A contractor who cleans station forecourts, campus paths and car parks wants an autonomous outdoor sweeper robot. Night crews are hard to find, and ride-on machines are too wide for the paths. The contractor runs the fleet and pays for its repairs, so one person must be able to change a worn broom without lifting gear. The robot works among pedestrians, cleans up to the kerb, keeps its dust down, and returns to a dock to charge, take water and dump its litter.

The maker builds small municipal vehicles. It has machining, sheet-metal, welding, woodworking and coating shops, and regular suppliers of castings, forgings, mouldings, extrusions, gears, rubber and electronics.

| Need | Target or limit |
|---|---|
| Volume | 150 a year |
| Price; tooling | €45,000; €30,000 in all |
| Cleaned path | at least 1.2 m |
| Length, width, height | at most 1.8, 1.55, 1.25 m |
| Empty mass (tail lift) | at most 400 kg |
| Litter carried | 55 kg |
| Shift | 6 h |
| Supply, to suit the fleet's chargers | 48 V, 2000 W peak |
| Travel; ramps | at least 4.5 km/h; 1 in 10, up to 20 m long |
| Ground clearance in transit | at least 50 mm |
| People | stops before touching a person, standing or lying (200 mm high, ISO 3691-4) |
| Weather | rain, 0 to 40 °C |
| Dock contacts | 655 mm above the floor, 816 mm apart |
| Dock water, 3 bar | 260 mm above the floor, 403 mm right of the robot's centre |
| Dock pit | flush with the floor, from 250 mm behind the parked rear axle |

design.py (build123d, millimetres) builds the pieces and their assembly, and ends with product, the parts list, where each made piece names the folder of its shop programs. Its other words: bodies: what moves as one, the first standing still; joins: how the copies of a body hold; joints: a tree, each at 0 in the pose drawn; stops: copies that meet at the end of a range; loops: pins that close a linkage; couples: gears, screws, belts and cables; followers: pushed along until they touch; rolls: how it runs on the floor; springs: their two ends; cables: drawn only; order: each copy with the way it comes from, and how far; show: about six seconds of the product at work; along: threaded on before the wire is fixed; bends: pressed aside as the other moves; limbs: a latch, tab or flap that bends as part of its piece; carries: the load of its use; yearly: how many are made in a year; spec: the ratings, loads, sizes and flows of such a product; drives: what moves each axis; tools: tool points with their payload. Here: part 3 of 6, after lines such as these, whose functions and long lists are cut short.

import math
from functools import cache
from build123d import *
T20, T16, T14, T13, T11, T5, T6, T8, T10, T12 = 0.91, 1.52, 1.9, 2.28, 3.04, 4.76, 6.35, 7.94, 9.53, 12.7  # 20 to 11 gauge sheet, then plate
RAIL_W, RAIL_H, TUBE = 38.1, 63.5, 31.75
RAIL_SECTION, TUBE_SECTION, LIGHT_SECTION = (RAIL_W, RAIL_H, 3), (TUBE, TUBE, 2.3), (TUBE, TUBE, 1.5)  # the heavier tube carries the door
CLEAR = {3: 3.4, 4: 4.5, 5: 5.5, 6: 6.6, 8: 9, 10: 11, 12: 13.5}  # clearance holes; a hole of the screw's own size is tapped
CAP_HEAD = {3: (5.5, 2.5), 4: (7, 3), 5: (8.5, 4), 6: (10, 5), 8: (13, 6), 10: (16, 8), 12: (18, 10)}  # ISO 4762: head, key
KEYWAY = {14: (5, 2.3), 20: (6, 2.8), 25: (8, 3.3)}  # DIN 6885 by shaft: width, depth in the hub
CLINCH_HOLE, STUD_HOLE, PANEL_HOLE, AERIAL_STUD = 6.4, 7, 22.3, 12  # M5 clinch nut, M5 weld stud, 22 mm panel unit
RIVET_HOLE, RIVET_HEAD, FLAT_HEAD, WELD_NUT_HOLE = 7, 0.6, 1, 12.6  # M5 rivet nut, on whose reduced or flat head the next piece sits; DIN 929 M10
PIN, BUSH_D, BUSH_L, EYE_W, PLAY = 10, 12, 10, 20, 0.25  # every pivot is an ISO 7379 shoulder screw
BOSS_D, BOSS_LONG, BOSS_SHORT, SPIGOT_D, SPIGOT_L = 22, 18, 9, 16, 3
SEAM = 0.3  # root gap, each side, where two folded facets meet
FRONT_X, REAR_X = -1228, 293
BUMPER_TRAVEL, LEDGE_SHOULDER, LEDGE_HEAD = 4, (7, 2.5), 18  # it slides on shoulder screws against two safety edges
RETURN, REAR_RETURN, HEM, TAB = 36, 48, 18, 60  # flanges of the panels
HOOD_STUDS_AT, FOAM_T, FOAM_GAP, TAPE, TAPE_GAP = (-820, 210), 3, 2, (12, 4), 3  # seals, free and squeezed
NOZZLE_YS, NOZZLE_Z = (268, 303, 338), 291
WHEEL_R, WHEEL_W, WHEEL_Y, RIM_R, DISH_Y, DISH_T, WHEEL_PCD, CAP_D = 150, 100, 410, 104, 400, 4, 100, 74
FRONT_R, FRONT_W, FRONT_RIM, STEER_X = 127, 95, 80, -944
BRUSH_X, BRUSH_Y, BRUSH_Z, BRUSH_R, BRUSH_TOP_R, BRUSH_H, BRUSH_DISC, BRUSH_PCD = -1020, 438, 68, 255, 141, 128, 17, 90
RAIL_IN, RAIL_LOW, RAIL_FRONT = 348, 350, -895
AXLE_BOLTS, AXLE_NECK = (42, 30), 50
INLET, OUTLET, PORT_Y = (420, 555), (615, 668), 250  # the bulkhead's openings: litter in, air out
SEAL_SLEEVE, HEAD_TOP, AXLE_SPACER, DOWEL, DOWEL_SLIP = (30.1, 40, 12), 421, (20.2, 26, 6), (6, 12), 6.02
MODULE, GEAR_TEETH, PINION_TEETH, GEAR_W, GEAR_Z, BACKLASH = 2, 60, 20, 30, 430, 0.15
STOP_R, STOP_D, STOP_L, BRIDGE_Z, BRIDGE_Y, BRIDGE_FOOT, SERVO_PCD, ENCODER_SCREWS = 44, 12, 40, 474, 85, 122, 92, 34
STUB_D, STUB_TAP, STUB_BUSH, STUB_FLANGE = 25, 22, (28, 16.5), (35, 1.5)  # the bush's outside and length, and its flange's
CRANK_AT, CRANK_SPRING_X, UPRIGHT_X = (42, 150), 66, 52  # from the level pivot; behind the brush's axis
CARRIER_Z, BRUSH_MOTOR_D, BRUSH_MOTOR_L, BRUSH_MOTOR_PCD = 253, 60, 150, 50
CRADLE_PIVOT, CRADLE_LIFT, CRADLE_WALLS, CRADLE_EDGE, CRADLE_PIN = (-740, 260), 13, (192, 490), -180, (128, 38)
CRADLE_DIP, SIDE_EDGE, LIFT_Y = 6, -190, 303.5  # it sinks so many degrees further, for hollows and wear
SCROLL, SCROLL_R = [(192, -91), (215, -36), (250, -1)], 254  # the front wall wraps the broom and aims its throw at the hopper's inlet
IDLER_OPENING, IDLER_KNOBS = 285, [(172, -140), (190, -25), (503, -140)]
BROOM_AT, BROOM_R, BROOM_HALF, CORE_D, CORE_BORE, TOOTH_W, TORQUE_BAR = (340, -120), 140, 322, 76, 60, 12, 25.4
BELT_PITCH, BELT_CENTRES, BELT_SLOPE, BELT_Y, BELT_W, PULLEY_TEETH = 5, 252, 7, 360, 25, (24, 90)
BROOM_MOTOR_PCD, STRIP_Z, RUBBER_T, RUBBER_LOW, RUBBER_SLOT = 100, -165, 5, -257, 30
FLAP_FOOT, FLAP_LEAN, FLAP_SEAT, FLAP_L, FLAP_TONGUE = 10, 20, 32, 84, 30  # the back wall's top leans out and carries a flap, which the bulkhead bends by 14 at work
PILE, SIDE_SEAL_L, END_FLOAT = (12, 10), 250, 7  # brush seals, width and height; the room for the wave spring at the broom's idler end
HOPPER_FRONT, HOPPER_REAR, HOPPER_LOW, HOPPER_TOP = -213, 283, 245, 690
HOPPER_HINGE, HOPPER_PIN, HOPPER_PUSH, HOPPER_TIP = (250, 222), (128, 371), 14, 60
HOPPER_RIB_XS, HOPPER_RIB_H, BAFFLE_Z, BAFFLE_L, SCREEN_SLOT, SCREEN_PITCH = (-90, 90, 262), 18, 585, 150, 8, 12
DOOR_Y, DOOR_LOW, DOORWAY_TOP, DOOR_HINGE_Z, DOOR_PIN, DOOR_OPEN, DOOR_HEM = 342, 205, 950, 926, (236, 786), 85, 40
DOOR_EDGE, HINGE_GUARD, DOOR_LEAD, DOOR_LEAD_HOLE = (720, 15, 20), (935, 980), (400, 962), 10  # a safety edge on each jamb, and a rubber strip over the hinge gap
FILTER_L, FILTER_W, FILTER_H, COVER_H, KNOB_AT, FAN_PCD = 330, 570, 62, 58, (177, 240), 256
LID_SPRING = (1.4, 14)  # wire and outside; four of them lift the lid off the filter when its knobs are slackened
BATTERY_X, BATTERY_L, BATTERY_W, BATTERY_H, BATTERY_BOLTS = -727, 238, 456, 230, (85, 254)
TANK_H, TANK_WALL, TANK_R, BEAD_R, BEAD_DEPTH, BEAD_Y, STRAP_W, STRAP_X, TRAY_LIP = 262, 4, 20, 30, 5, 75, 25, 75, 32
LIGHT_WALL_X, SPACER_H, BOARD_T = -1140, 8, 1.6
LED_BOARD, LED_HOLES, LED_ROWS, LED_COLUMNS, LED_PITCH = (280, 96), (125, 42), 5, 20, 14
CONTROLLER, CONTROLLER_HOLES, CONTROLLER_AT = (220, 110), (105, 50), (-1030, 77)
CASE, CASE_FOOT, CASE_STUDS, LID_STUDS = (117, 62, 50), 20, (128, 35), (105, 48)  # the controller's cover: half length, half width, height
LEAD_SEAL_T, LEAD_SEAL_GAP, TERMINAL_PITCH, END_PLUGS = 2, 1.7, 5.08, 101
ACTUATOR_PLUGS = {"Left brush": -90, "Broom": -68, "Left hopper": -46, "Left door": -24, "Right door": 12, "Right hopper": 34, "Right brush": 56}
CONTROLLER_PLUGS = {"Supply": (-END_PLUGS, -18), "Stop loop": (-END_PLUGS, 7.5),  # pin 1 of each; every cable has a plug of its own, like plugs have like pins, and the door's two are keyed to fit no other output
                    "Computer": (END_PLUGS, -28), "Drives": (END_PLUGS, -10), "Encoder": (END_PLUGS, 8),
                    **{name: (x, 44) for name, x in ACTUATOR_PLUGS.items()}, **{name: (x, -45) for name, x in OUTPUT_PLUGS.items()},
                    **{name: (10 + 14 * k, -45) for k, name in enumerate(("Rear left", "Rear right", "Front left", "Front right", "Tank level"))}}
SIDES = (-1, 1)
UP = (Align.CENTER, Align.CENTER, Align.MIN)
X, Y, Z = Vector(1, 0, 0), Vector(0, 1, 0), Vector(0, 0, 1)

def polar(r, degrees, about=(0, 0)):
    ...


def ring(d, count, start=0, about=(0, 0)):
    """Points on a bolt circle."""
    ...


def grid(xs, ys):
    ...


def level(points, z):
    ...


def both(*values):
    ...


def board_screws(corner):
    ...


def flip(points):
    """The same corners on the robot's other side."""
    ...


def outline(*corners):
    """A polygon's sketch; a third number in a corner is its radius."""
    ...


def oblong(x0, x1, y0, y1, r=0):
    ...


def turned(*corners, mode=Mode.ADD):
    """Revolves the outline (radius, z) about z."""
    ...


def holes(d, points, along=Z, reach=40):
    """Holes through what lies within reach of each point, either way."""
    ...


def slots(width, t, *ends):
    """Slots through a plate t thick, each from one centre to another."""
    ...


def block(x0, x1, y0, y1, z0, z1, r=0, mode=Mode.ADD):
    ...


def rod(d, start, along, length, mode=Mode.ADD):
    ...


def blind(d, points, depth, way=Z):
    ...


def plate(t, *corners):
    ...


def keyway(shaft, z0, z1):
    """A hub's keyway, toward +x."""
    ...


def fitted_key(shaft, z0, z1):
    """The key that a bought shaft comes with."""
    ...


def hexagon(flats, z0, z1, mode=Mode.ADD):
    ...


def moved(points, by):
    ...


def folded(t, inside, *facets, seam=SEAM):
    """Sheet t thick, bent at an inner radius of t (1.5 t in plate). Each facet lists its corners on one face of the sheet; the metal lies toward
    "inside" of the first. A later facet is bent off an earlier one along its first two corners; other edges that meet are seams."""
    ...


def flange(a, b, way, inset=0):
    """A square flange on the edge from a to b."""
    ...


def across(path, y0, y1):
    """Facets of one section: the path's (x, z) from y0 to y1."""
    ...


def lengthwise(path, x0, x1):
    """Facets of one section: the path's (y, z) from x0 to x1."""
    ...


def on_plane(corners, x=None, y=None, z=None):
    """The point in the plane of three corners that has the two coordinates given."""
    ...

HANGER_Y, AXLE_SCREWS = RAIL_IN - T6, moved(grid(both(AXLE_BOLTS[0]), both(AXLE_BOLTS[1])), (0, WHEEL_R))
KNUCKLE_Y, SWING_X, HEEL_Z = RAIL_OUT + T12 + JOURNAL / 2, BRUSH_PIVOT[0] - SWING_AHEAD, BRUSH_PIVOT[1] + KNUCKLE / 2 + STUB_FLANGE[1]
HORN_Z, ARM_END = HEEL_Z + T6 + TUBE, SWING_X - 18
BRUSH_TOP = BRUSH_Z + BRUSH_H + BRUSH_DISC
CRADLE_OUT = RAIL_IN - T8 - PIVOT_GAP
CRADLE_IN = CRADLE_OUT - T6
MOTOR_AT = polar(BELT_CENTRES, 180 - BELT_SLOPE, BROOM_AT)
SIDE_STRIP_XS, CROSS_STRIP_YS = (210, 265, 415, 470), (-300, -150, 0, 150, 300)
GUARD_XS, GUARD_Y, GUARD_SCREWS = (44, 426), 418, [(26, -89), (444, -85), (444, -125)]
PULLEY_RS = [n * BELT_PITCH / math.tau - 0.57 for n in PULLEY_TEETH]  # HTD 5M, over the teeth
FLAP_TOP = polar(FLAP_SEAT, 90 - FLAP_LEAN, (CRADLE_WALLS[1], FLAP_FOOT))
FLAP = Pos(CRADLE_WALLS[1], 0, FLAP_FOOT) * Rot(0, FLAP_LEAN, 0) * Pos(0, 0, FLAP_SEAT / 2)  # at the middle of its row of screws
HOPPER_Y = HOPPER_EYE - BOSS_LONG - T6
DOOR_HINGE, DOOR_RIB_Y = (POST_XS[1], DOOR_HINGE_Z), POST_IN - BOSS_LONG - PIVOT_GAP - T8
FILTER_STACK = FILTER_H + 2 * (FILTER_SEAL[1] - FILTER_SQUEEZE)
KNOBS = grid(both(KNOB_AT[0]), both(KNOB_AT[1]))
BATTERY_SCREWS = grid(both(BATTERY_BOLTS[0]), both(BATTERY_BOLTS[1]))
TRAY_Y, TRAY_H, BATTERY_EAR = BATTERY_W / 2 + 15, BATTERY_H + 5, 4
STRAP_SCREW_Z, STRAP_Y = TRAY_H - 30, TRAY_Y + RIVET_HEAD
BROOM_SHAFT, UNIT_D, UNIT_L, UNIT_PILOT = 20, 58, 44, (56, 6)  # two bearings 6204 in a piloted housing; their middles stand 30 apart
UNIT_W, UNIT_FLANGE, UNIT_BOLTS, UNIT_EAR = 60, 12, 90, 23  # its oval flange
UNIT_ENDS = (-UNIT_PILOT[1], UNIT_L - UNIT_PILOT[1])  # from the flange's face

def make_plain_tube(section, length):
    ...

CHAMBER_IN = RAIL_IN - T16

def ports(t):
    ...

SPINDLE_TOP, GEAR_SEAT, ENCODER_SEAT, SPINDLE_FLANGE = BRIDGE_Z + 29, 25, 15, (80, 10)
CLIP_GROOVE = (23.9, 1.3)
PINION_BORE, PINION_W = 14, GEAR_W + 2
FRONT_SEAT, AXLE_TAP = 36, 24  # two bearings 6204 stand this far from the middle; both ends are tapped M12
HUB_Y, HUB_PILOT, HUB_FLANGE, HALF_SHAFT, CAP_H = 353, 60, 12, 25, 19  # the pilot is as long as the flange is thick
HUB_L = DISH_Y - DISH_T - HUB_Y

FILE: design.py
def make_brush_arm():
    return make_plain_tube(TUBE_SECTION, ARM_END - BRUSH_X - UPRIGHT_X - TUBE / 2)


def make_carrier_upright():
    return make_plain_tube(TUBE_SECTION, HORN_Z - CARRIER_Z - T6)


@cache
def make_carrier_deck():
    """About the brush's axis; +y points outboard, and the left one is turned over."""
    back, post_y = UPRIGHT_X + TUBE / 2 + 6, KNUCKLE_Y - BRUSH_Y
    with BuildPart() as part:
        plate(T6, (-36, -38, 28), (back, -38, 8), (back, 10, 8), (20, 34, 40), (-36, 34, 28))
        holes(32.2, [(0, 0)])
        holes(CLEAR[5], ring(BRUSH_MOTOR_PCD, 4, 45))
        holes(12, [(UPRIGHT_X, post_y)])  # drains the upright
    return part.part


BRUSH_SHAFT, BRUSH_HUB_H, BRUSH_FLANGE, BRUSH_PILOT = 20, 32, 7, 4
BRUSH_HUB = [(BRUSH_SHAFT / 2 + 0.5, -BRUSH_PILOT), (19.5, -BRUSH_PILOT), (20, 0.5 - BRUSH_PILOT), (20, 0), (54, 0), (54, BRUSH_FLANGE - 1), (53, BRUSH_FLANGE), (28, BRUSH_FLANGE, 3),
             (28, BRUSH_HUB_H - 2), (26, BRUSH_HUB_H), (BRUSH_SHAFT / 2 + 0.5, BRUSH_HUB_H), (BRUSH_SHAFT / 2, BRUSH_HUB_H - 0.5), (BRUSH_SHAFT / 2, 0.5 - BRUSH_PILOT)]


@cache
def make_brush_hub():
    with BuildPart() as part:
        turned(*BRUSH_HUB)
        keyway(BRUSH_SHAFT, -BRUSH_PILOT, BRUSH_HUB_H)
        holes(CLEAR[6], ring(BRUSH_PCD, 6, 0), reach=8)
    return part.part


# ---- Main broom and its cradle, about the cradle's pivot
CRADLE_TAIL, CRADLE_TOP = CRADLE_WALLS[1] + 25, [(SCROLL_R + 8, 62), (CRADLE_WALLS[1] + 4, 100)]  # the sides' upper edge, along which their seals lie


def cradle_side():
    back, top = CRADLE_WALLS[1] + 15, CRADLE_TOP[0][1]
    plate(T6, (-24, 24, 20), (-24, -30, 20), (8, -125, 20), (70, -158, 30), (CRADLE_WALLS[0] - 36, SIDE_EDGE, 20), (CRADLE_TAIL, SIDE_EDGE, 4), (CRADLE_TAIL, -125, 10), (back, -105, 20),
          (back, FLAP_FOOT, 20), (FLAP_TOP[0] + 1, FLAP_TOP[1], 20), (*CRADLE_TOP[1], 4), (*CRADLE_TOP[0], 40), (CRADLE_PIN[0] - 12, top, 20))
    holes(TORQUE_BAR + 0.3, [(0, 0)])


def bearing_and_strip_holes():
    x, z = BROOM_AT
    holes(UNIT_PILOT[0] + 0.3, [BROOM_AT])
    holes(WELD_NUT_HOLE, [(x + d, z) for d in both(UNIT_BOLTS / 2)])
    holes(5, grid(SIDE_STRIP_XS, [STRIP_Z]))


@cache
def make_cradle_drive_side():
    with BuildPart() as part:
        cradle_side()
        bearing_and_strip_holes()
        holes(SPIGOT_D + 0.2, [CRADLE_PIN])
        with BuildSketch():  # slots to tension the belt
            with Locations(*ring(BROOM_MOTOR_PCD, 4, 45, MOTOR_AT)):
                SlotCenterToCenter(6, CLEAR[6], rotation=-BELT_SLOPE)
            with Locations(MOTOR_AT):
                SlotCenterToCenter(6, 50.5, rotation=-BELT_SLOPE)
        extrude(amount=T6, mode=Mode.SUBTRACT)
        holes(5, GUARD_SCREWS)
    return part.part


@cache
def make_cradle_lift_side():
    """The broom is drawn out through its opening."""
    with BuildPart() as part:
        cradle_side()
        slots(IDLER_OPENING, T6, (BROOM_AT, (BROOM_AT[0], RUBBER_LOW)))
        holes(6, IDLER_KNOBS)
        holes(18, [CRADLE_PIN])  # lets the actuator's pin in
        holes(90, [MOTOR_AT])
    return part.part


@cache
def make_idler_plate():
    """Closes the opening, and comes off with the idler hub, its bearing and the side rubber when three knobs are undone."""
    x, top, front = BROOM_AT[0], BROOM_AT[1] + IDLER_OPENING / 2 + 3.5, IDLER_KNOBS[0][0] - 14
    with BuildPart() as part:
        plate(T5, (front, SIDE_EDGE, 8), (CRADLE_TAIL, SIDE_EDGE, 4), (CRADLE_TAIL, -125, 10), (x + 115, -20, 30), (x + 55, top, 30), (x - 60, top, 30), (front + 18, -10, 14), (front, -130, 20))
        bearing_and_strip_holes()
        holes(CLEAR[6], IDLER_KNOBS)
    return part.part


@cache
def make_lift_lug():
    """Two of them on the torque bar hold the actuator's eye between them."""
    with BuildPart() as part:
        with BuildSketch():
            Circle(TORQUE_BAR / 2 + 8)
            with Locations(CRADLE_PIN):
                Circle(12)
            make_hull()
        extrude(amount=T5)
        holes(TORQUE_BAR + 0.3, [(0, 0)])
        holes(PIN + 0.2, [CRADLE_PIN])
    return part.part


TORQUE_BAR_TAP = 16


@cache
def make_torque_bar():
    with BuildPart() as part:
        Cylinder(TORQUE_BAR / 2, 2 * CRADLE_OUT)
        for side in SIDES:
            rod(8, (0, 0, side * CRADLE_OUT), -Z * side, TORQUE_BAR_TAP, Mode.SUBTRACT)
            rod(6.8, (0, 0, side * CRADLE_OUT), -Z * side, TORQUE_BAR_TAP + 3.8, Mode.SUBTRACT)
    return part.part

@cache
def make_cradle_front():
    """Above the sides it widens to the chamber's walls."""
    x, wide, (low, knee, tip) = CRADLE_WALLS[0], CHAMBER_IN - 2.5, (SCROLL[-1], polar(SCROLL_R, 18), polar(SCROLL_R, 37))
    *lower, neck = across([(x, CRADLE_EDGE), *SCROLL, knee], -CRADLE_IN, CRADLE_IN)
    half = [(low[0], CRADLE_IN, low[1]), *[on_plane(neck[:3], y=y, z=CRADLE_TOP[0][1] + 2) for y in (CRADLE_IN, wide)], (knee[0], wide, knee[1])]
    with BuildPart() as part:
        folded(T13, X, *lower, [*flip(half[:1]), *half, *flip(half[:0:-1])], *across([knee, tip], -wide, wide))
        holes(RIVET_HOLE, [(x, y, STRIP_Z) for y in CROSS_STRIP_YS], X, 5)
    return part.part


FLAP_OUT, FLAP_SCREWS = Plane(FLAP).x_dir, [(FLAP * Pos(0, y, 0)).position for y in CROSS_STRIP_YS]


@cache
def make_cradle_back():
    x = CRADLE_WALLS[1]
    with BuildPart() as part:
        folded(T13, -X, *across([(x, CRADLE_EDGE), (x, FLAP_FOOT), FLAP_TOP], -CRADLE_IN, CRADLE_IN))
        holes(RIVET_HOLE, [(x, y, STRIP_Z) for y in CROSS_STRIP_YS], X, 5)
        holes(RIVET_HOLE, FLAP_SCREWS, FLAP_OUT, 5)
    return part.part


@cache
def make_throat_flap():
    """Wipes the bulkhead from 6 degrees below the road to 6 above it, and sheds what falls short of the hopper back on the broom."""
    half = [(CRADLE_IN - 1, -12), (CRADLE_IN - 1, FLAP_SEAT / 2 + 11, 3), (CHAMBER_IN - 1, FLAP_SEAT / 2 + 11, 3), (CHAMBER_IN - 1, FLAP_L, 3)]
    with BuildPart() as part:
        plate(RUBBER_T, *half, *[(-p[0], *p[1:]) for p in half[::-1]])
        holes(RIVET_HOLE + 1.5, grid(CROSS_STRIP_YS, [0]))
    return part.part


def rubber_slots(width, places):
    """The rubbers are set higher as the broom wears."""
    slots(width, RUBBER_T, *[((p, STRIP_Z), (p, STRIP_Z - RUBBER_SLOT)) for p in places])


@cache
def make_side_rubber():
    """Its scallop passes the bearing when it is set higher."""
    x0, x1, top, x = CRADLE_WALLS[0] - RUBBER_T, CRADLE_WALLS[1], STRIP_Z + 12, BROOM_AT[0]
    with BuildPart() as part:
        plate(RUBBER_T, (x0, top), (x0, RUBBER_LOW + 28), (x0 + 90, RUBBER_LOW), (x1, RUBBER_LOW), (x1, top), (x + 62, top), (x, top - 34, 30), (x - 62, top))
        rubber_slots(CLEAR[5], SIDE_STRIP_XS)
    return part.part


def cross_rubber(low):
    top, half = STRIP_Z + 12, CRADLE_IN - 2
    plate(RUBBER_T, (-half, top), (-half, low + 22), (45 - half, low), (half - 45, low), (half, low + 22), (half, top))
    rubber_slots(RIVET_HOLE + 1.5, CROSS_STRIP_YS)


@cache
def make_rear_rubber():
    with BuildPart() as part:
        cross_rubber(RUBBER_LOW)
    return part.part


@cache
def make_front_rubber():
    """Stands clear of the road and is cut into fingers, which let litter in."""
    with BuildPart() as part:
        cross_rubber(RUBBER_LOW + 18)
        for y in range(-275, 276, 50):
            block(y - 4, y + 4, RUBBER_LOW, STRIP_Z - 20, 0, RUBBER_T, 3, Mode.SUBTRACT)
    return part.part


@cache
def make_clamp_strip(places):
    with BuildPart() as part:
        block(places[0] - 15, places[-1] + 15, STRIP_Z - 10, STRIP_Z + 10, 0, T11, 3)
        holes(CLEAR[5], grid(places, [STRIP_Z]))
    return part.part


def make_side_strip():
    return make_clamp_strip(SIDE_STRIP_XS)


def make_cross_strip():
    return make_clamp_strip(CROSS_STRIP_YS)


PLUG_L, PLUG_FLANGE, PLUG_SLOT_R, PLUG_SLOT = 25, 5, 22, (TOOTH_W + 0.5, 22, 4.5)  # slot: width, depth, corner radius
BEARING_SEAT, IDLER_PLUG = CRADLE_OUT + UNIT_ENDS[0] - BROOM_HALF, PLUG_L + END_FLOAT
IDLER_SEAT = BEARING_SEAT + T5 - END_FLOAT
DRIVE_HUB_L, IDLER_HUB_L, BROOM_HUB_TAP, PULLEY_KEY = 80, IDLER_SEAT + UNIT_L - 1, 22, (56, 20, 3.5)  # key: start, length, depth in the shaft


def broom_hub_outline(length, seat, reach):
    """From its flange; the plug reaches into the broom's core. The shaft, 20 k5, runs in two bearings, so the core has only the torque to pass."""
    plug, shaft = CORE_BORE / 2 - 0.1, BROOM_SHAFT / 2 + 0.005
    return [(0, -reach), (plug - 2, -reach), (plug, 2 - reach), (plug, 0), *grid([CORE_D / 2 - 4], (0, PLUG_FLANGE)), (13.5, PLUG_FLANGE, 2), (13.5, seat), (shaft, seat),
            (shaft, length - 1), (shaft - 1, length), (0, length)]


def broom_hub(length, seat, reach):
    width, depth, corner = PLUG_SLOT
    turned(*broom_hub_outline(length, seat, reach))
    for side in SIDES:  # slots for the two teeth in the broom's core
        block(side * PLUG_SLOT_R, side * CORE_D, -width / 2, width / 2, -reach, depth - reach, corner, Mode.SUBTRACT)
    rod(8, (0, 0, length), -Z, BROOM_HUB_TAP, Mode.SUBTRACT)
    rod(6.8, (0, 0, length), -Z, BROOM_HUB_TAP + 4, Mode.SUBTRACT)


@cache
def make_broom_idler_hub():
    with BuildPart() as part:
        broom_hub(IDLER_HUB_L, IDLER_SEAT, IDLER_PLUG)
    return part.part


@cache
def make_broom_drive_hub():
    start, length, depth = PULLEY_KEY
    with BuildPart() as part:
        broom_hub(DRIVE_HUB_L, BEARING_SEAT, PLUG_L)
        with BuildSketch(Plane.YZ.offset(BROOM_SHAFT / 2 - depth)):
            with Locations((0, start + length / 2)):
                SlotOverall(length, KEYWAY[BROOM_SHAFT][0], rotation=90)
        extrude(amount=10, mode=Mode.SUBTRACT)
    return part.part


@cache
def make_belt_guard():
    (x0, x1), low, top, depth = GUARD_XS, BROOM_AT[1] - 82, BROOM_AT[1] + 82, GUARD_Y - CRADLE_OUT - T16
    a, b, c, d, e = [(x, GUARD_Y, z) for x, z in ((x0, MOTOR_AT[1] - 36), (BROOM_AT[0] - 40, low), (x1, low), (x1, top), (x0, MOTOR_AT[1] + 36))]
    wall, foot = depth - 10.4, (top - 32, STRIP_Z + 22)  # the walls clear the chamber, and leave no room for a finger
    front = flange(e, a, -Y * depth, 6)
    rear = [(x1, GUARD_Y - y, z) for y, z in ((0, low + 6), (0, top - 6), (wall, top - 6), (wall, foot[0]), (depth, foot[0]), (depth, foot[1]), (wall, foot[1]), (wall, low + 6))]
    with BuildPart() as part:
        folded(T16, -Y, [a, b, c, d, e], *[flange(p, q, -Y * wall, 6) for p, q in ((a, b), (b, c), (d, e))], front, rear, flange(*front[2:], -X * 30), flange(*rear[4:6], X * 30))
        holes(CLEAR[5], [(x, CRADLE_OUT, z) for x, z in GUARD_SCREWS], Y, 5)
    return part.part


# ---- Hopper, rear door and dust filter, in the body's frame
@cache
def make_hopper_trough():
    with BuildPart() as part:
        folded(T16, Z, *lengthwise([(-HOPPER_Y, HOPPER_LOW), (HOPPER_Y, HOPPER_LOW), (HOPPER_Y, HOPPER_TOP)], HOPPER_FRONT, HOPPER_REAR),
               *lengthwise([(-HOPPER_Y, HOPPER_LOW), (-HOPPER_Y, HOPPER_TOP)], HOPPER_FRONT, HOPPER_REAR))
    return part.part


@cache
def make_hopper_hood():
    """Top and front wall; litter comes in by the opening, and air leaves by the screen above it, which keeps leaves and paper back."""
    half, wall = HOPPER_Y - T16, Plane.YZ.offset(HOPPER_FRONT)
    with BuildPart() as part:
        folded(T16, -Z, *across([(HOPPER_REAR, HOPPER_TOP), (HOPPER_FRONT, HOPPER_TOP), (HOPPER_FRONT, HOPPER_LOW + T16 + 0.6)], -half, half))
        with BuildSketch(wall):
            add(oblong(-PORT_Y, PORT_Y, *INLET, 12))
            with Locations((0, sum(OUTLET) / 2)):
                with GridLocations(SCREEN_PITCH, 0, 2 * PORT_Y // SCREEN_PITCH, 1):
                    SlotOverall(OUTLET[1] - OUTLET[0], SCREEN_SLOT, rotation=90)
        extrude(amount=T16, mode=Mode.SUBTRACT)
    return part.part


@cache
def make_hopper_baffle():
    """Between inlet and screen: the air has to turn round its edge, and the litter flies on."""
    with BuildPart() as part:
        block(HOPPER_FRONT + T16, HOPPER_FRONT + BAFFLE_L, T16 - HOPPER_Y, HOPPER_Y - T16, 0, T20)
    return part.part


@cache
def make_hopper_rib():
    """Stands on edge under the floor. Drawn as (y, z)."""
    half, low = HOPPER_Y - 2 * T16, HOPPER_LOW - HOPPER_RIB_H
    with BuildPart() as part:
        plate(T11, (-half, HOPPER_LOW), (-half, low + 10), (40 - half, low), (half - 40, low), (half, low + 10), (half, HOPPER_LOW))
    return part.part


@cache
def make_hopper_doubler():
    (hx, hz), (px, pz) = HOPPER_HINGE, HOPPER_PIN
    with BuildPart() as part:
        plate(T6, (hx - 24, hz - 19, 14), (hx + 19, hz - 19, 16), (hx + 19, pz - 60, 20), (px + 30, pz + 35, 20), (px - 35, pz + 35, 20), (px - 35, HOPPER_LOW + 20, 20))
        holes(SPIGOT_D + 0.2, [HOPPER_HINGE, HOPPER_PIN])
    return part.part


GASKET_T, GASKET_RIM = 12, 14  # free thickness; the hopper squeezes each gasket by three tenths


@cache
def make_throat_gasket():
    """A narrow rim round each port, which asks 760 N of each actuator."""
    with BuildPart() as part:
        block(-PORT_Y - GASKET_RIM, PORT_Y + GASKET_RIM, INLET[0] - GASKET_RIM, OUTLET[1] + GASKET_RIM, 0, GASKET_T, 20)
        ports(GASKET_T)
        block(-PORT_Y, PORT_Y, INLET[1] + GASKET_RIM, OUTLET[0] - GASKET_RIM, 0, GASKET_T, 12, Mode.SUBTRACT)
    return part.part


@cache
def make_door_gasket():
    with BuildPart() as part:
        block(-HOPPER_Y - 13, HOPPER_Y + 13, HOPPER_LOW - 13, HOPPER_TOP + 14, 0, GASKET_T, 10)
        block(16 - HOPPER_Y, HOPPER_Y - 16, HOPPER_LOW + 16, HOPPER_TOP - 16, 0, GASKET_T, 10, Mode.SUBTRACT)
    return part.part


@cache
def make_rear_door():
    """Its top is rolled about the hinge, so that no edge closes on the rear panel as it swings."""
    (x, z), half = DOOR_HINGE, DOOR_Y - 2 * T16
    a, b, c, d = [(REAR_X, *p) for p in ((-DOOR_Y, DOOR_LOW), (DOOR_Y, DOOR_LOW), (DOOR_Y, z), (-DOOR_Y, z))]
    below_hinge, crown = Z * -26, z + REAR_X - x
    with BuildPart() as part:
        folded(T16, -X, [a, b, c, d], flange(a, b, -X * HEM, 5), flange(b, below_hinge + c, -X * DOOR_HEM, 5), flange(a, below_hinge + d, -X * DOOR_HEM, 5))
        revolve(Plane.XY.offset(z) * oblong(REAR_X - T16, REAR_X, -half, half), Axis((x, 0, z), -Y), 90)
        block(x - 6, x, -half, half, crown - T16, crown)
        with BuildSketch(Plane.YZ.offset(REAR_X)):  # the fan's exhaust
            with Locations((0, 830)):
                with GridLocations(150, 22, 3, 6):
                    SlotOverall(130, 9)
        extrude(amount=-T16, mode=Mode.SUBTRACT)
    return part.part


@cache
def make_door_rib():
    """Carries its actuator's pull down to the lower seal."""
    (hx, hz), (px, pz), back, low = DOOR_HINGE, DOOR_PIN, REAR_X - T16, DOOR_LOW + 8
    with BuildPart() as part:
        plate(T8, (back, low), (back, hz), (hx + 11, hz + 16, 8), (hx - 16, hz + 16, 14), (px - 17, pz + 17, 20), (px - 17, pz - 17, 14), (back - 36, pz - 80, 40), (back - 12, low, 4))
        holes(BUSH_D, [DOOR_HINGE])
        holes(SPIGOT_D + 0.2, [DOOR_PIN])
    return part.part


@cache
def make_hinge_guard():
    """Hangs from the rear panel and rides on the door's rolled top: it keeps fingers and rain out of the gap."""
    with BuildPart() as part:
        block(-DOOR_Y, DOOR_Y, *HINGE_GUARD, 0, LEAD_SEAL_T, 3)
    return part.part


SHAKER_SCREWS, SHAKER_HOLE_Y, SHAKER_HOLE = grid(both(34), [-170]), -225, 10
COVER_X, COVER_Y, COVER_FOOT = FILTER_L / 2 - 11, FILTER_W / 2 - 8, KNOB_AT[0] + 13


@cache
def make_shaker_frame():
    """Lies on the filter; about the filter's middle."""
    with BuildPart() as part:
        block(-FILTER_L / 2, FILTER_L / 2, -FILTER_W / 2, FILTER_W / 2, 0, T11, 8)
        for y in both(KNOB_AT[1]):
            block(-COVER_FOOT, COVER_FOOT, y - 20, y + 20, 0, T11, 8)
        for y0, y1 in ((-260, -195), (-145, -10), (10, 125), (145, 260)):
            block(25 - FILTER_L / 2, FILTER_L / 2 - 25, y0, y1, 0, T11, 10, Mode.SUBTRACT)
        holes(CLEAR[8], KNOBS)
        holes(CLEAR[5], SHAKER_SCREWS)
    return part.part


def footed_cover(t, x, y, height, foot):
    """An open box from z = 0 up, with a foot turned out to x = foot at either end."""
    top = [(a, b, height) for a, b in ((x, -y), (x, y), (-x, y), (-x, -y))]
    ends = [flange(a, b, -Z * (height - t), t + 2 * SEAM) for a, b in (top[:2], top[2:])]
    folded(t, -Z, top, flange(*top[1:3], -Z * height), flange(top[3], top[0], -Z * height), *ends, *[flange(*end[2:], X * s * (x - foot), 3) for end, s in zip(ends, SIDES)])


@cache
def make_filter_cover():
    with BuildPart() as part:
        footed_cover(T13, COVER_X, COVER_Y, COVER_H, COVER_FOOT)
        holes(CLEAR[8], KNOBS, reach=5)
        for d, points in ((110, [(0, 0)]), (CLEAR[5], ring(FAN_PCD, 4, 45)), (SHAKER_HOLE, [(0, SHAKER_HOLE_Y)])):  # fan inlet and screws, shaker lead
            holes(d, [(*p, COVER_H) for p in points], reach=5)
    return part.part


# ---- Battery tray and water
@cache
def make_tank_tray():
    """Bridges the battery and shares its bolts."""
    half, foot, low = BATTERY_L / 2 + 0.5, BATTERY_BOLTS[1] + 14, BATTERY_EAR + T13
    with BuildPart() as part:
        top, *right = lengthwise([(-TRAY_Y, TRAY_H), (TRAY_Y, TRAY_H), (TRAY_Y, low), (foot, low)], -half, half)
        lips = [flange((x, -TRAY_Y, TRAY_H), (x, TRAY_Y, TRAY_H), Z * TRAY_LIP, 40) for x in both(half)]
        folded(T13, -Z, top, *right, *map(flip, right), *lips)
        holes(CLEAR[8], BATTERY_SCREWS, reach=12)
        holes(RIVET_HOLE, [(x, y, STRAP_SCREW_Z) for x, y in grid(both(STRAP_X), both(TRAY_Y))], Y, 5)
    return part.part


TANK_PORTS = [(0, 150), (0, 0), (0, -120), (0, 195)]  # on top: suction pipe, level switch, filler, and the overflow, which is the breather too
TANK_PORT_D, TANK_CAP_AT, TANK_CAP_HOLE, DRAIN_AT = 20, (0, -185, TANK_H), 50, (42, -TRAY_Y, 36)


def tank_body(wall=0):
    with BuildPart(mode=Mode.PRIVATE) as body:
        block(wall - BATTERY_L / 2, BATTERY_L / 2 - wall, wall - TRAY_Y, TRAY_Y - wall, wall, TANK_H - wall)
        fillet(body.edges(), TANK_R - wall)
        d, out = 2 * (BEAD_R + wall), BEAD_R - BEAD_DEPTH  # beads stiffen the flat faces
        holes(d, level(grid(both(BATTERY_L / 2 + out), both(BEAD_Y)) + grid([0], both(TRAY_Y + out)), 0), Z, TANK_H)
        holes(d, [(0, y, z) for y, z in grid(both(BEAD_Y), (-out, TANK_H + out))], X, BATTERY_L)
    return body.part


@cache
def make_water_tank():
    with BuildPart() as part:
        add(tank_body())
        add(tank_body(TANK_WALL), mode=Mode.SUBTRACT)
        holes(TANK_PORT_D, [(*p, TANK_H) for p in TANK_PORTS], reach=8)
        holes(TANK_CAP_HOLE, [TANK_CAP_AT], reach=8)
        holes(TANK_PORT_D, [DRAIN_AT], Y, 8)
    return part.part


@cache
def make_tank_strap():
    top, low = TRAY_H + TANK_H, STRAP_SCREW_Z - 12
    with BuildPart() as part:
        back, leg = lengthwise([(-STRAP_Y, top), (STRAP_Y, top), (STRAP_Y, low)], -STRAP_W / 2, STRAP_W / 2)
        folded(T16, Z, back, leg, flip(leg))
        holes(CLEAR[5], [(0, y, STRAP_SCREW_Z) for y in both(STRAP_Y)], Y, 5)
    return part.part


SPRAY_BAR, SPRAY_START, SPRAY_L, SPRAY_BORE, SPRAY_TAP, SPRAY_PORT = 25.4, NOZZLE_YS[0] - 24, 107, 8.5, 14, 12
SPRAY_DEPTH = NOZZLE_YS[-1] - SPRAY_START + 5


@cache
def make_spray_bar():
    """Runs along z from its hose end; the three nozzles screw into its -x face through the valance."""
    with BuildPart() as part:
        Box(SPRAY_BAR, SPRAY_BAR, SPRAY_L, align=UP)
        rod(SPRAY_BORE, (0, 0, 0), Z, SPRAY_DEPTH, Mode.SUBTRACT)
        rod(10, (0, 0, 0), Z, SPRAY_TAP, Mode.SUBTRACT)
        for y in NOZZLE_YS:
            rod(8, (-SPRAY_BAR / 2, 0, y - SPRAY_START), X, SPRAY_PORT, Mode.SUBTRACT)
    return part.part


# ---- Circuit boards, bare
@cache
def make_board(size, screws):
    with BuildPart() as part:
        block(-size[0] / 2, size[0] / 2, -size[1] / 2, size[1] / 2, 0, BOARD_T)
        holes(3.2, board_screws(screws))
    return part.part


def make_light_board():
    return make_board(LED_BOARD, LED_HOLES)


def make_controller_board():
    return make_board(CONTROLLER, CONTROLLER_HOLES)


CASE_HOLES, LID_HOLES = (grid(both(x), both(y)) for x, y in (CASE_STUDS, LID_STUDS))
TERMINALS = {"Supply": -1, "Stop loop": 1}  # these take two single wires; the way to the second
CONTROLLER_LEADS = [(3.5, (x, y + k * TERMINALS[name] * TERMINAL_PITCH)) if name in TERMINALS else (6 if name in ACTUATOR_PLUGS else 4, (x, y))
                    for name, (x, y) in CONTROLLER_PLUGS.items() for k in range(1 + (name in TERMINALS))]


@cache
def make_controller_cover():
    """Its opening lets a hand put the plugs in."""
    x, y, top = CASE
    with BuildPart() as part:
        footed_cover(T16, *CASE, x + CASE_FOOT)
        for a, b in ((LID_STUDS[0] - 9, y - 10), (x - 9, LID_STUDS[1] - 14)):
            block(-a, a, -b, b, top - T16, top, 4, Mode.SUBTRACT)
        holes(CLEAR[5], CASE_HOLES, reach=5)
        holes(5, level(LID_HOLES, top), reach=5)
    return part.part


def comb(t, width):
    """A plate of the lid's size, cut from each lead to the nearest edge; width gives the cut's for a lead's diameter."""
    x, y, _ = CASE
    block(4 - x, x - 4, 4 - y, y - 4, 0, t, 4)
    holes(CLEAR[5], LID_HOLES)
    for d, (a, b) in CONTROLLER_LEADS:
        slots(width(d), t, ((a, b), (2 * a, b) if abs(a) == END_PLUGS else (a, 2 * b)))


@cache
def make_controller_lid():
    """Presses the lead seal on the cover."""
    with BuildPart() as part:
        comb(T16, lambda d: d + 2)
    return part.part


@cache
def make_cover_gasket():
    x, y, _ = CASE
    with BuildPart() as part:
        block(-x - CASE_FOOT, x + CASE_FOOT, -y - 4, y + 4, 0, FOAM_T, 4)
        block(6 - x, x - 6, 6 - y, y - 6, 0, FOAM_T, 3, Mode.SUBTRACT)
        holes(CLEAR[5], CASE_HOLES)
    return part.part


@cache
def make_lead_seal():
    """Closes the cover's opening. Each lead has a hole of its own size, into which it is pushed through a slit once it is plugged in."""
    with BuildPart() as part:
        comb(LEAD_SEAL_T, lambda d: 0.5)
        for d, p in CONTROLLER_LEADS:
            holes(d, [p])
    return part.part


# ---- Bought parts, drawn simply to their sizes
@cache
def make_cap_screw(d, length):
    head, key = CAP_HEAD[d]
    with BuildPart() as part:
        turned((0, -length), (d / 2 - 0.5, -length), (d / 2, 0.5 - length), (d / 2, 0), (head / 2, 0), (head / 2, 0.9 * d), (head / 2 - 0.1 * d, d), (0, d))
        hexagon(key, 0.45 * d, d, Mode.SUBTRACT)
    return part.part


@cache
def make_button_screw(length):
    """ISO 7380 M5."""
    with BuildPart() as part:
        turned((0, -length), (2, -length), (2.5, 0.5 - length), (2.5, 0), (4.75, 0), (4.75, 0.4), (3.9, 1.7), (2.2, 2.75), (0, 2.75))
        hexagon(3, 0.9, 2.75, Mode.SUBTRACT)
    return part.part


@cache
def make_wheel_bolt():
    with BuildPart() as part:
        rod(10, (0, 0, 0), -Z, 16)
        hexagon(16, 0, 6.4)
    return part.part


@cache
def make_shoulder_screw(length):
    top = length + PLAY
    with BuildPart() as part:
        turned((0, -13), (3.3, -13), (4, -12.3), (4, -2.8), (3.1, -2.4), (3.1, 0), (PIN / 2 - 0.02, 0), (PIN / 2 - 0.02, top), (8, top), (8, top + 6.3), (7.3, top + 7), (0, top + 7))
        hexagon(5, top + 2.8, top + 7, Mode.SUBTRACT)
    return part.part


@cache
def make_ledge_screw():
    """A low head on a shoulder, under which a ledge slides."""
    r, h, head = LEDGE_SHOULDER[0] / 2, LEDGE_SHOULDER[1], LEDGE_HEAD / 2
    with BuildPart() as part:
        turned((0, -12), (2, -12), (2.5, -11.5), (2.5, 0), (r, 0), (r, h), (head, h), (head, h + 2.1), (head - 0.6, h + 2.7), (0, h + 2.7))
        hexagon(3, h, h + 2.7, Mode.SUBTRACT)
    return part.part


@cache
def make_lock_nut():
    """ISO 7040 M8."""
    with BuildPart() as part:
        hexagon(13, 0, 6.8)
        turned((0, 6.8), (6.1, 6.8), (5.2, 9.2), (0, 9.2))
        holes(8, [(0, 0)])
    return part.part


@cache
def make_wing_nut():
    """DIN 315 M5."""
    with BuildPart() as part:
        turned((0, 0), (5, 0), (4, 6.5), (0, 6.5))
        extrude(Plane.XZ * outline((-4, 1), (4, 1), (12.5, 7), (12.5, 13, 3), (6, 13, 2), (3, 6), (-3, 6), (-6, 13, 2), (-12.5, 13, 3), (-12.5, 7)), 1, both=True)
        holes(5, [(0, 0)])
    return part.part


@cache
def make_dowel():
    r, length = DOWEL[0] / 2, DOWEL[1]
    with BuildPart() as part:
        turned((0, 0), (r - 0.6, 0), (r, 0.6), (r, length - 0.6), (r - 0.6, length), (0, length))
    return part.part


@cache
def make_pull_spring(wire, outside, length):
    """As fitted, from the inside of one hook at z = 0 to the inside of the other; its coils are drawn as a tube"""
    r, eye = (outside - wire) / 2, outside / 2 - wire
    start = eye + r - wire / 2
    with BuildPart() as part:
        add(make_ring(2 * eye, outside, length - 2 * start, start))
        with Locations((0, 0, eye + r), (0, 0, length - eye - r)):
            Box(2 * r, wire, wire)
        with Locations(*[Pos(0, 0, z) * Rot(90, 0, 0) for z in (eye, length - eye)]):
            Torus(r, wire / 2 - 0.03)
    return part.part


def make_lid_spring():
    wire, outside = LID_SPRING
    return make_ring(outside - 2 * wire, outside, FILTER_STACK - BOSS_LONG)


@cache
def make_nut(d, flats, height, collar=(0, 0)):
    """collar: diameter and height of a flange."""
    with BuildPart() as part:
        hexagon(flats, 0, height)
        if collar[0]:
            rod(collar[0], (0, 0, 0), Z, collar[1])
        holes(d, [(0, 0)])
    return part.part


@cache
def make_ring(bore, outside, height, z=0):
    with BuildPart() as part:
        turned(*grid([bore / 2], (z, z + height)), *grid([outside / 2], (z + height, z)))
    return part.part


@cache
def make_wheel_bearing_outer():
    """6204-2RS: the outer ring with its two seals."""
    with BuildPart() as part:
        turned((14.35, 0.6), (20, 0.6), (20, 0), (23.5, 0, 1), (23.5, 14, 1), (20, 14), (20, 13.4), (14.35, 13.4), (14.35, 11), (20.5, 11, 2), (20.5, 3, 2), (14.35, 3))
    return part.part


@cache
def make_wheel_bearing_inner():
    """The inner ring; its row of balls is drawn as a rib."""
    with BuildPart() as part:
        turned((10, 0, 1), (14.3, 0), (14.3, 3.05), (20.45, 3.05, 2), (20.45, 10.95, 2), (14.3, 10.95), (14.3, 14), (10, 14, 1))
    return part.part


@cache
def make_clinch_nut():
    with BuildPart() as part:
        turned((2.5, -0.9), (CLINCH_HOLE / 2, -0.9), (CLINCH_HOLE / 2, 0), (4.35, 0), (4.35, 2), (2.5, 2))
    return part.part


@cache
def make_rivet_nut(head=7.9, height=RIVET_HEAD):
    """M5. Setting folds its neck behind the sheet"""
    with BuildPart() as part:
        turned((2.8, height), (head / 2, height), (head / 2, 0), (3.45, 0), (3.45, -11.5), (3.05, -11.9), (2.5, -11.9), (2.5, -6.4), (2.8, -6.4))
    return part.part


@cache
def make_weld_nut():
    """DIN 929 M10."""
    with BuildPart() as part:
        hexagon(17, 0, 8)
        rod(WELD_NUT_HOLE - 0.1, (0, 0, 0), -Z, 1.2)
        holes(10, [(0, 0)])
    return part.part


@cache
def make_clinch_stud():
    with BuildPart() as part:
        turned((0, 0), (2.5, 0), (2.5, 11.4), (1.9, 12), (0, 12))
    return part.part


@cache
def make_weld_stud():
    """With its thread, or plain as a peg."""
    with BuildPart() as part:
        turned((0, 0), (3.25, 0), (3.25, 1), (2.5, 1), (2.5, 11.5), (2, 12), (0, 12))
    return part.part


@cache
def make_bush():
    with BuildPart() as part:
        turned((PIN / 2 + 0.02, 1 - BUSH_L), (BUSH_D / 2 - 0.4, 1 - BUSH_L), (BUSH_D / 2 + 0.04, 1.8 - BUSH_L), (BUSH_D / 2 + 0.04, 0), (9, 0), (9, 1), (PIN / 2 + 0.02, 1))
    return part.part


@cache
def make_pivot_bush():
    bore, r, (rim, t) = STUB_D / 2 + 0.02, STUB_BUSH[0] / 2 + 0.04, STUB_FLANGE
    with BuildPart() as part:
        turned((bore, t - STUB_BUSH[1]), (r - 0.5, t - STUB_BUSH[1]), (r, t + 1 - STUB_BUSH[1]), (r, 0), (rim / 2, 0), (rim / 2, t), (bore, t))
    return part.part


@cache
def make_key(width, height, length):
    with BuildPart() as part:
        with BuildSketch():
            SlotOverall(length - 0.1, width - 0.02)
        extrude(amount=height)
    return part.part


@cache
def make_stop_pin():
    with BuildPart() as part:
        r = STOP_D / 2 + 0.009
        turned((0, 0), (r - 0.7, 0), (r, 2.5), (r, STOP_L, 1), (0, STOP_L))
    return part.part


@cache
def make_circlip():
    with BuildPart() as part:
        rod(31, (-0.8, 0, 0), Z, 1.2)
        block(11, 18.3, -5.5, 5.5, 0, 1.2, 2)
        holes(CLIP_GROOVE[0], [(0, 0)])
        block(0, 20, -0.8, 0.8, 0, 1.2, mode=Mode.SUBTRACT)
        holes(2, grid([15.5], both(3.2)))
    return part.part


@cache
def make_bearing_nut():
    with BuildPart() as part:
        turned((15, 0), (19, 0), (22.5, 2), (22.5, 7), (15, 7))
        with PolarLocations(22.5, 4):
            Box(4, 5, 20, mode=Mode.SUBTRACT)
    return part.part


@cache
def make_lip_seal():
    with BuildPart() as part:
        turned((31, 0), (31, 7), (29, 7), (29, 2), (24, 2), (23, 6), (20, 5), (21.5, 0))
    return part.part


@cache
def make_grommet(hole, sheet, lead=None):
    r, bore = hole / 2, lead / 2 if lead else hole / 2 - 3
    with BuildPart() as part:
        turned((bore, 2), (r + 3, 2), (r + 3, 0), (r, 0), (r, -sheet), (r + 1.5, -sheet), (r - 0.5, -sheet - 2.5), (bore, -sheet - 2.5))
    return part.part


AXLE_MOTOR_X = 112


@cache
def make_transaxle():
    """About the middle of the rear axle: differential, 32:1 gears, motor and brake"""
    with BuildPart() as part:
        rod(AXLE_NECK, (0, -RAIL_IN - 2, 0), Y, 2 * RAIL_IN + 4)
        revolve(outline((0, -85), (34, -85), (72, -45, 10), (72, 45, 10), (34, 85), (0, 85)), Axis.Y)
        extrude(Plane.XZ * oblong(0, AXLE_MOTOR_X + 56, -56, 56, 40), 38, both=True)
        rod(108, (AXLE_MOTOR_X, 38, 0), Y, 190)
        rod(103, (AXLE_MOTOR_X, 228, 0), Y, 45)
        block(AXLE_MOTOR_X - 25, AXLE_MOTOR_X + 25, 150, 210, 45, 66, 4)  # terminal box
        block(AXLE_MOTOR_X, AXLE_MOTOR_X + 140, 262, 270, -42, -26, 3)  # the brake's hand release, reached from behind under the cross member
        for side in SIDES:
            extrude(Plane.XZ.offset(-side * HANGER_Y) * oblong(-55, 55, -43, 43, 10), 16, dir=-Y * side)
            blind(30.2, [(0, side * 30, 0)], RAIL_IN, Y * side)
            blind(10, [(x, side * HANGER_Y, z - WHEEL_R) for x, z in AXLE_SCREWS], 16, -Y * side)
    return part.part


@cache
def make_half_shaft():
    with BuildPart() as part:
        rod(30, (0, 0, 0), -Z, HUB_Y - 31)
        rod(HALF_SHAFT - 0.02, (0, 0, 0), Z, HUB_L - 0.5)
        fitted_key(HALF_SHAFT, 3, HUB_L - 4)
        blind(10, [(0, 0, HUB_L)], 24, -Z)
    return part.part


DISH_Z, RIM_LIP = DISH_Y - WHEEL_Y, 2.5  # the rim's rolled lip stands proud of the tyre


@cache
def make_rear_rim():
    half, bed = WHEEL_W / 2, RIM_R - 3
    with BuildPart() as part:
        turned((RIM_R, half + RIM_LIP, 2), (RIM_R, half - 3), (bed, half - 3), (bed, 3 - half), (RIM_R, 3 - half), (RIM_R, -half), (bed - 3, -half), (bed - 3, 18), (91, 16), (88, DISH_Z - DISH_T, 6),
               (HUB_PILOT / 2 + 0.1, DISH_Z - DISH_T), (HUB_PILOT / 2 + 0.1, DISH_Z), (85, DISH_Z, 4), (88, 20, 2), (bed - 3, 22, 2), (bed - 2, half + RIM_LIP, 2))
        holes(CLEAR[10], ring(WHEEL_PCD, 4, 45))
    return part.part


@cache
def make_rear_tyre():
    half, bed = WHEEL_W / 2, RIM_R - 3
    with BuildPart() as part:
        turned((bed, 3 - half), (bed, half - 3), (RIM_R, half - 3), (RIM_R, half), (WHEEL_R, half, 14), (WHEEL_R, -half, 14), (RIM_R, -half), (RIM_R, 3 - half))
    return part.part


@cache
def make_front_rim():
    edge = FRONT_W / 2 - 2
    half = [(20, FRONT_SEAT), (23.49, FRONT_SEAT), (23.49, FRONT_SEAT + 13.2), (24.3, FRONT_SEAT + 14), (32, FRONT_SEAT + 14), (32, 30, 6), (FRONT_RIM - 8, 30, 6), (FRONT_RIM - 6, edge), (FRONT_RIM, edge)]
    with BuildPart() as part:
        turned(*half, *[(p[0], -p[1], *p[2:]) for p in half[::-1]])
    return part.part

@cache
def make_front_tyre():
    half = FRONT_W / 2
    with BuildPart() as part:
        turned((FRONT_RIM, -half), (FRONT_R, -half, 14), (FRONT_R, half, 14), (FRONT_RIM, half))
    return part.part


def motor_face(pilot, neck, screws, d, depth):
    """A motor's body rises from z = 0: its pilot, the bore for its shaft and the holes for its screws."""
    rod(pilot, (0, 0, 0), -Z, 3)
    rod(neck + 0.2, (0, 0, -3), Z, 44, Mode.SUBTRACT)
    blind(d, screws, depth)


@cache
def make_motor_shaft(neck, shoulder, d, length, thread):
    """Keyed, with a tapped end."""
    with BuildPart() as part:
        rod(neck, (0, 0, 40), -Z, 40 + shoulder)
        rod(d - 0.02, (0, 0, -shoulder), -Z, length - 0.5)
        fitted_key(d, 3 - shoulder - length, -shoulder - 2)
        blind(thread, [(0, 0, -shoulder - length)], 2.5 * thread + 4)
    return part.part


SERVO_H, SERVO_FLANGE = 196, (80, 14)
SERVO_SHAFT = (17, BRIDGE_Z - GEAR_Z - GEAR_W - 1, PINION_BORE, PINION_W, 5)
BRUSH_MOTOR_SHAFT = (25, CARRIER_Z + T6 - BRUSH_TOP - BRUSH_HUB_H, BRUSH_SHAFT, BRUSH_HUB_H + BRUSH_PILOT, 8)
BROOM_MOTOR_SHAFT = (18, BELT_Y - 2 - CRADLE_IN, 14, BELT_W + 4, 5)
BROOM_MOTOR_L = 230


@cache
def make_steering_servo():
    half, t = SERVO_FLANGE[0] / 2, SERVO_FLANGE[1]
    with BuildPart() as part:
        block(-half, half, -half, half, 0, t, 5)
        rod(60, (0, 0, t), Z, 76 - t)  # gearbox
        block(-30, 30, -30, 30, 76, SERVO_H, 7)
        motor_face(50, SERVO_SHAFT[0], ring(SERVO_PCD, 4, 45), CLEAR[5], t)
    return part.part


ENCODER_H, COLLAR_R, COLLAR_Z = 19, ENCODER_SEAT / 2 + 6, 25


@cache
def make_encoder_hub():
    """The encoder's hollow shaft; a set screw in its collar bears on the spindle."""
    bore = ENCODER_SEAT / 2 + 0.02
    with BuildPart() as part:
        turned((bore, 1), (11, 1), (11, COLLAR_Z - 5), (COLLAR_R, COLLAR_Z - 5), (COLLAR_R, COLLAR_Z + 5), (bore, COLLAR_Z + 5))
        rod(4, (0, 0, COLLAR_Z), X, COLLAR_R, Mode.SUBTRACT)
    return part.part


@cache
def make_set_screw():
    """ISO 4026 M4 x 6."""
    with BuildPart() as part:
        turned((0, -6), (1.5, -6), (2, -5.5), (2, 0), (0, 0))
        hexagon(2, -2.3, 0, Mode.SUBTRACT)
    return part.part


@cache
def make_steering_encoder():
    with BuildPart() as part:
        rod(58, (0, 0, 0), Z, ENCODER_H)
        block(-18, -6, -ENCODER_SCREWS - 6, ENCODER_SCREWS + 6, 0, 1.5, 2)
        holes(22.2, [(0, 0)])
        holes(CLEAR[4], grid([-12], both(ENCODER_SCREWS)))
    return part.part


@cache
def make_brush_motor():
    r = BRUSH_MOTOR_D / 2
    with BuildPart() as part:
        turned((0, 0), (r, 0), (r, 62), (r - 1.5, 62), (r - 1.5, 66), (r, 66), (r, BRUSH_MOTOR_L, 5), (0, BRUSH_MOTOR_L))
        motor_face(32, BRUSH_MOTOR_SHAFT[0], ring(BRUSH_MOTOR_PCD, 4, 45), 5, 14)
    return part.part


@cache
def make_broom_motor():
    with BuildPart() as part:
        block(-46, 46, -46, 46, 0, 14, 8)
        turned((0, 14), (54, 14), (54, BROOM_MOTOR_L, 8), (0, BROOM_MOTOR_L))
        motor_face(50, BROOM_MOTOR_SHAFT[0], ring(BROOM_MOTOR_PCD, 4, 45), 6, 14)
    return part.part


@cache
def make_brush_disc():
    with BuildPart() as part:
        turned((20.2, 0), (BRUSH_TOP_R, 0, 3), (BRUSH_TOP_R, -BRUSH_DISC, 3), (20.2, -BRUSH_DISC))
        blind(6, ring(BRUSH_PCD, 6), 14, -Z)
    return part.part


@cache
def make_brush_bristles():
    """The tufts, drawn as the cone that they sweep."""
    low = -BRUSH_DISC - BRUSH_H
    with BuildPart() as part:
        turned((BRUSH_TOP_R - 4, -BRUSH_DISC), (BRUSH_R, low + 2), (BRUSH_R, low), (BRUSH_R - 60, low), (BRUSH_TOP_R - 36, -BRUSH_DISC))
    return part.part


@cache
def make_broom_core():
    with BuildPart() as part:
        add(make_ring(CORE_BORE, CORE_D, 2 * BROOM_HALF, -BROOM_HALF))
        with Locations(*[(x, 0, z) for x, z in grid(both(PLUG_SLOT_R + 7), both(BROOM_HALF - 17))]):
            Box(7, TOOTH_W, 14)
    return part.part


@cache
def make_broom_bristles():
    """Ten rows of tufts, set in a V that gathers litter toward the middle."""
    r, rows = CORE_D / 2, 10
    with BuildSketch(mode=Mode.PRIVATE) as star:
        Polygon(*[polar(reach, 360 * k / rows + a) for k in range(rows) for reach, a in ((r + 4, -8), (BROOM_R, -6), (BROOM_R, 6), (r + 4, 8))], align=None)
    with BuildPart() as part:
        wing = Solid.extrude_linear_with_rotation(star.sketch.face(), (0, 0, 0), (0, 0, BROOM_HALF - 4), 36)
        add([wing, wing.mirror(Plane.XY)])
        holes(CORE_D, [(0, 0)], reach=BROOM_HALF)
    return part.part


def belt_grooves(teeth, radius):
    with BuildSketch(mode=Mode.PRIVATE) as grooves:
        with PolarLocations(radius - 0.6, teeth):
            Circle(1.55)
    extrude(grooves.sketch, BELT_W + 1, dir=Z, mode=Mode.SUBTRACT)


@cache
def make_motor_pulley():
    r, face = PULLEY_RS[0], BELT_W + 1
    with BuildPart() as part:
        turned((7, -1.5), (r + 3, -1.5), (r + 3, 0), (r, 0), (r, face), (r + 3, face), (r + 3, face + 1.5), (7, face + 1.5))
        belt_grooves(PULLEY_TEETH[0], r)
        keyway(14, -2, face + 2)
    return part.part


PULLEY_HUB = (BROOM_HALF + BEARING_SEAT + UNIT_L - BELT_Y + 0.5, BROOM_HALF + DRIVE_HUB_L - BELT_Y + 1)


@cache
def make_broom_pulley():
    """Dished, so that the belt runs over the outer bearing."""
    r, face, (seat, end) = PULLEY_RS[1], BELT_W + 1, PULLEY_HUB
    with BuildPart() as part:
        turned((10, seat), (14, seat), (14, face - 8), (r - 8, face - 8), (r - 8, 0), (r, 0), (r, face), (20, face), (20, end), (10, end))
        belt_grooves(PULLEY_TEETH[1], r)
        keyway(BROOM_SHAFT, 0, end)
    return part.part


@cache
def make_belt():
    """About the motor's pulley, with the broom's toward +x."""
    def loop(out):
        small, large = (r + out for r in PULLEY_RS)
        a = 90 + math.degrees(math.asin((large - small) / BELT_CENTRES))
        ends = [polar(small, a), polar(small, -a), polar(large, -a, (BELT_CENTRES, 0)), polar(large, a, (BELT_CENTRES, 0))]
        return Face(Wire([Edge.make_three_point_arc(ends[0], (-small, 0), ends[1]), Edge.make_line(ends[1], ends[2]),
                          Edge.make_three_point_arc(ends[2], (BELT_CENTRES + large, 0), ends[3]), Edge.make_line(ends[3], ends[0])]))
    spans = [edge for edge in loop(0).edges() if edge.geom_type == GeomType.LINE]
    with BuildPart() as part:
        with BuildSketch():
            add(loop(1.75))
            add(loop(0), mode=Mode.SUBTRACT)
            with Locations(*[edge @ (s / edge.length) for edge in spans for s in range(25, 230, BELT_PITCH)]):
                Circle(1.5)
        extrude(amount=BELT_W)
    return part.part


ACTUATOR_MOTOR = 38


@cache
def make_actuator_case(closed):
    """The rear pin lies along y at the origin; the rod points to +z and the motor lies at -x."""
    with BuildPart() as part:
        block(-ACTUATOR_MOTOR - 22, 22, -22, 22, 14, 44, 20)
        extrude(Plane.XZ * outline((-10, -10, 9), (10, -10, 9), (10, 15), (-10, 15)), EYE_W / 2, both=True)
        rod(34, (-ACTUATOR_MOTOR, 0, 44), Z, 58)
        rod(33, (0, 0, 44), Z, closed - 62)
        rod(20.3, (0, 0, 42), Z, closed, Mode.SUBTRACT)
        holes(PIN + 0.1, [(0, 0)], Y)
    return part.part


@cache
def make_actuator_rod(closed):
    with BuildPart() as part:
        turned((0, 43), (10, 43), (10, closed + 9), (8, closed + 11), (0, closed + 11))
        extrude(Plane.XZ * oblong(-9, 9, closed - 9, closed + 9, 8), EYE_W / 2, both=True)
        holes(PIN + 0.1, [(0, 0, closed)], Y)
    return part.part


@cache
def make_filter():
    pleats, x, y = 28, FILTER_L / 2 - 20, FILTER_W / 2 - 20
    fold = [(-y - 2 + (2 * y + 4) * k / (2 * pleats), 8 + (FILTER_H - 26) * (k % 2)) for k in range(2 * pleats + 1)]
    with BuildPart() as part:
        block(-FILTER_L / 2, FILTER_L / 2, -FILTER_W / 2, FILTER_W / 2, 0, FILTER_H, 4)
        block(-x, x, -y, y, 0, FILTER_H, mode=Mode.SUBTRACT)
        extrude(Plane.YZ * outline(*fold, *moved(fold, (0, 9))[::-1]), x + 2, both=True)
    return part.part
